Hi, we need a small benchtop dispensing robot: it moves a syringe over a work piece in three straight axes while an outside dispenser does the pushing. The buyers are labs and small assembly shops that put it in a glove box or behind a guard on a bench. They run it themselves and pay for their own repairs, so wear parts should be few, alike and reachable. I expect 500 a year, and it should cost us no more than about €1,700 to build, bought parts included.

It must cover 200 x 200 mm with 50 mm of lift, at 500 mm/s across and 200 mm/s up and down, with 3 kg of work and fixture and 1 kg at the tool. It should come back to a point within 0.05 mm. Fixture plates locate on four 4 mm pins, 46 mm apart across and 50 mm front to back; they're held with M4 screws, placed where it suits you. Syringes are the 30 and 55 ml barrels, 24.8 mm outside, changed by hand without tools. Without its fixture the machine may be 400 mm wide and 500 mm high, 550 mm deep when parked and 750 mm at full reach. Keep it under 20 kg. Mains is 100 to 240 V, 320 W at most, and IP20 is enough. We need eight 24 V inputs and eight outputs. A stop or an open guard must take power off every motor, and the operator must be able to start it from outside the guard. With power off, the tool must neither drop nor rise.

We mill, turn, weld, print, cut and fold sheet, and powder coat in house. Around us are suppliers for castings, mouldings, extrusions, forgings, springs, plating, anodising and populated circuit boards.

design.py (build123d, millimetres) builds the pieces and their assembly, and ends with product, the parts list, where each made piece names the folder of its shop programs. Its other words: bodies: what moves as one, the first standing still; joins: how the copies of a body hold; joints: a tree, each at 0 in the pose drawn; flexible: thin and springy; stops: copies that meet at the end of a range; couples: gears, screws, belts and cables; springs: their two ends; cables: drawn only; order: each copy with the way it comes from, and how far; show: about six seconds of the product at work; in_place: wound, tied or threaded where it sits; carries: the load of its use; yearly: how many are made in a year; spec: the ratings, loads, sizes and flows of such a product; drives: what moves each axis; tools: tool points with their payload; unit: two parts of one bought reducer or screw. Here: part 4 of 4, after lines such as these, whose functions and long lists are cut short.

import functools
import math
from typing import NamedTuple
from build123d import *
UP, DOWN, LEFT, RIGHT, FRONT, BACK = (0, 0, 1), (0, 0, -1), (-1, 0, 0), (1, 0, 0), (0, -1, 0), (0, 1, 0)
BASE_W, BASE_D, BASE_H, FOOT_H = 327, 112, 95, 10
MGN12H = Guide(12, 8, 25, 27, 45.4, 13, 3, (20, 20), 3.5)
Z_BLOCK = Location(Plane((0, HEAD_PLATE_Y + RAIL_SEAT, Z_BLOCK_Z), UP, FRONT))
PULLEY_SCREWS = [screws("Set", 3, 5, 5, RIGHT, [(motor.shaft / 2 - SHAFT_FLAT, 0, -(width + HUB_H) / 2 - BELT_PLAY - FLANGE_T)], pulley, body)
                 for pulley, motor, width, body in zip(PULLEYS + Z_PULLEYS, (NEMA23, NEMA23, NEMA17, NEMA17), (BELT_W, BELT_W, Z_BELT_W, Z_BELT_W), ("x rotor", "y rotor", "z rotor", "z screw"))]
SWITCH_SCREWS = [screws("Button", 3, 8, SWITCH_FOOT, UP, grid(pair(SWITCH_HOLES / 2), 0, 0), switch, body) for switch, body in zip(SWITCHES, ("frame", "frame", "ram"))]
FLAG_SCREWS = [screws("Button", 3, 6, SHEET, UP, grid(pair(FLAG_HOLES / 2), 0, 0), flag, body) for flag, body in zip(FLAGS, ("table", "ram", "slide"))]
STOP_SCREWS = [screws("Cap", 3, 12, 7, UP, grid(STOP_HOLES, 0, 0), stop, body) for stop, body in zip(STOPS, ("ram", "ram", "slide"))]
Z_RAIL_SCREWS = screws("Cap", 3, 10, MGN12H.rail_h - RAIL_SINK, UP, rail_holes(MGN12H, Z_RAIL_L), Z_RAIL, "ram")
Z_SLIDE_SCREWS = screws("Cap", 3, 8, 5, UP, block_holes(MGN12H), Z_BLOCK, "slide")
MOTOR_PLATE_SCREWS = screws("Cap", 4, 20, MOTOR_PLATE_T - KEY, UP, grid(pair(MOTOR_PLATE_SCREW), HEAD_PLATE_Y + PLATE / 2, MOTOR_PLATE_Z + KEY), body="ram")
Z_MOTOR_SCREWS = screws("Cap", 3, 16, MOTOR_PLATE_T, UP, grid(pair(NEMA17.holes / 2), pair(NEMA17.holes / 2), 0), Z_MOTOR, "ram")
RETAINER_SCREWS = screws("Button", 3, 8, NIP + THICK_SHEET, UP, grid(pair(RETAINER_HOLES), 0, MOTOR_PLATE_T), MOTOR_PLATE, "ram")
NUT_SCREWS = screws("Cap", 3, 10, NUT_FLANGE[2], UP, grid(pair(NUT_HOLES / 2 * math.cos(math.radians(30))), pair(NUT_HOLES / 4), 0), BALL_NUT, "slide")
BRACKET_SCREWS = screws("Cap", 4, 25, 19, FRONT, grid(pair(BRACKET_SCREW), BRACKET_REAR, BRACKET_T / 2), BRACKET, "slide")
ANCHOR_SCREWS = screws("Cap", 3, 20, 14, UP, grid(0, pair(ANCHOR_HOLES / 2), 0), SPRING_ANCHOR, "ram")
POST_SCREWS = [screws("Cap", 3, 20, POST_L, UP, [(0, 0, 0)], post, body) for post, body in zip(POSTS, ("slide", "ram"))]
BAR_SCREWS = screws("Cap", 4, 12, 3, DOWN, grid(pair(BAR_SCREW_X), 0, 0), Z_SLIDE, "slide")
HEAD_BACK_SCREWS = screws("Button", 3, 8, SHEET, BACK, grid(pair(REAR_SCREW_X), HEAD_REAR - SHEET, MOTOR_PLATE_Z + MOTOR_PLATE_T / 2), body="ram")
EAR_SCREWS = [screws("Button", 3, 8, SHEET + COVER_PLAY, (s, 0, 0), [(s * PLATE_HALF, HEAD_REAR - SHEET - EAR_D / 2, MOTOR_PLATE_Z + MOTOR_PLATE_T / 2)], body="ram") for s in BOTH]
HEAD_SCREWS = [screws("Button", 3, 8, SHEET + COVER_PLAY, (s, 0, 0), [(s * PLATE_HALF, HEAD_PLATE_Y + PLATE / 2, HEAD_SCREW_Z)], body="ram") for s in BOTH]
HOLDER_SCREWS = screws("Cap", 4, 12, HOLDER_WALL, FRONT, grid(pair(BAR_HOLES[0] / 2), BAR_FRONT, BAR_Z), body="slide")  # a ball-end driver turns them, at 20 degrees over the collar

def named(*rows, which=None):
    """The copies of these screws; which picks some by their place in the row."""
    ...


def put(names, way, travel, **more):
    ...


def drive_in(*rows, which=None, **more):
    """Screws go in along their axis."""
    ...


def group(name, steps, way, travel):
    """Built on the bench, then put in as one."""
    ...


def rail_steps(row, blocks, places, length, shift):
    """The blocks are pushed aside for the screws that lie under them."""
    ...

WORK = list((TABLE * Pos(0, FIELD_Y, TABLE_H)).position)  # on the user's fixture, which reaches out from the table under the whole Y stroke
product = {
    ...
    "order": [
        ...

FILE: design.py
        put(["Z rail-1", "Z block-1"], FRONT, 15),
        *rail_steps(Z_RAIL_SCREWS, ["Z block-1"], [Z_BLOCK], MGN12H.block_l, [0, 0, -56]),
        put(["Stop block-2", "Home switch-3"], FRONT, 15),
        drive_in(STOP_SCREWS[1]),
        drive_in(SWITCH_SCREWS[2]),
        put("Buffer-5", UP, 7),
        *group("z slide", [{"put": ["Z slide-1"]}, put("Stop block-3", BACK, 12), drive_in(STOP_SCREWS[2]), put("Flag-3", LEFT, 5), drive_in(FLAG_SCREWS[2]), put("Spring post-1", RIGHT, 5), drive_in(POST_SCREWS[0])], FRONT, 30),
        drive_in(Z_SLIDE_SCREWS),
        put("Nut bracket-1", FRONT, 30),
        drive_in(BRACKET_SCREWS),
        *group("motor plate", [
            {"put": ["Motor plate-1"]},
            put(["Screw inner ring-1", "Screw outer ring-1"], UP, 12),
            put("Bearing shim-1", UP, 12),
            put(["Screw inner ring-2", "Screw outer ring-2"], UP, 12),
            put("Bearing retainer-1", UP, 5),
            drive_in(RETAINER_SCREWS),
            put("Buffer-6", DOWN, 7),
            put("Spring anchor-1", UP, 5),
            drive_in(ANCHOR_SCREWS),
            put("Spring post-2", RIGHT, 5),
            drive_in(POST_SCREWS[1]),
            *group("motor 3", [{"put": ["Stator 42-1", "Rotor 42-1"]}, put("Z pulley-1", UP, 20), drive_in(PULLEY_SCREWS[2])], DOWN, 30),
            drive_in(Z_MOTOR_SCREWS),  # left loose, with the motor pushed forward, until the belt is on
        ], UP, 80),
        drive_in(MOTOR_PLATE_SCREWS),
        {"put": ["Ball screw-1", "Ball nut-1"], "path": [[0, 0, -90], [0, -50, 0]]},
        put("Bearing spacer-1", UP, 25),
        put("Locknut-1", UP, 22),
        drive_in(NUT_SCREWS),
        put("Z pulley-2", UP, 20),
        drive_in(PULLEY_SCREWS[3]),
        {"put": ["Z belt-1"], "in_place": "wound"},
        put("Z spring-1", RIGHT, 20),
        put("Tool bar-1", DOWN, 10),
        put(named(BAR_SCREWS), DOWN, 25),
        *group("head back", [{"put": ["Head back-1"]}, put("Conduit socket-1", FRONT, 15), put("Socket nut-1", BACK, 12)], BACK, 60),
        drive_in(HEAD_BACK_SCREWS),
        *group("head cover", [{"put": ["Head cover-1"]}, put("Head lid-1", UP, 5), put("Head floor-1", DOWN, 12)], FRONT, 115),
        drive_in(HEAD_SCREWS[0], EAR_SCREWS[0]),
        drive_in(HEAD_SCREWS[1], EAR_SCREWS[1]),
        put("Syringe holder-1", FRONT, 10),
        {"put": named(HOLDER_SCREWS), "path": [[0, -13, 0], [0, 0, 10], [0, -90, 0]]},
        put("Knob-1", FRONT, 32),
        put("Conduit plug-1", BACK, 10),
        put("Conduit plug-2", UP, 10),
    ],
    "show": [
        {"move": {"x": -70, "y": -130}, "seconds": 1.1},
        {"move": {"z": -45}, "seconds": 0.6},
        {"move": {"x": 90}, "seconds": 0.9},
        {"move": {"y": 10}, "seconds": 0.8},
        {"move": {"x": -70}, "seconds": 0.9},
        {"move": {"y": -130}, "seconds": 0.8},
        {"move": {"z": 0}, "seconds": 0.5},
        {"move": {"x": 0, "y": 0}, "seconds": 0.9},
    ],
    "spec": {
        "size": [BASE_W, 500, None],
        "grams": 17000,
        "volts": 230, "watts": 320, "ip": 20,
        "loads": [{"on": "Table carriage-1", "newtons": 30, "way": list(DOWN), "at": WORK}, {"on": "Syringe holder-1", "newtons": 10, "way": list(DOWN)}],
    },
}
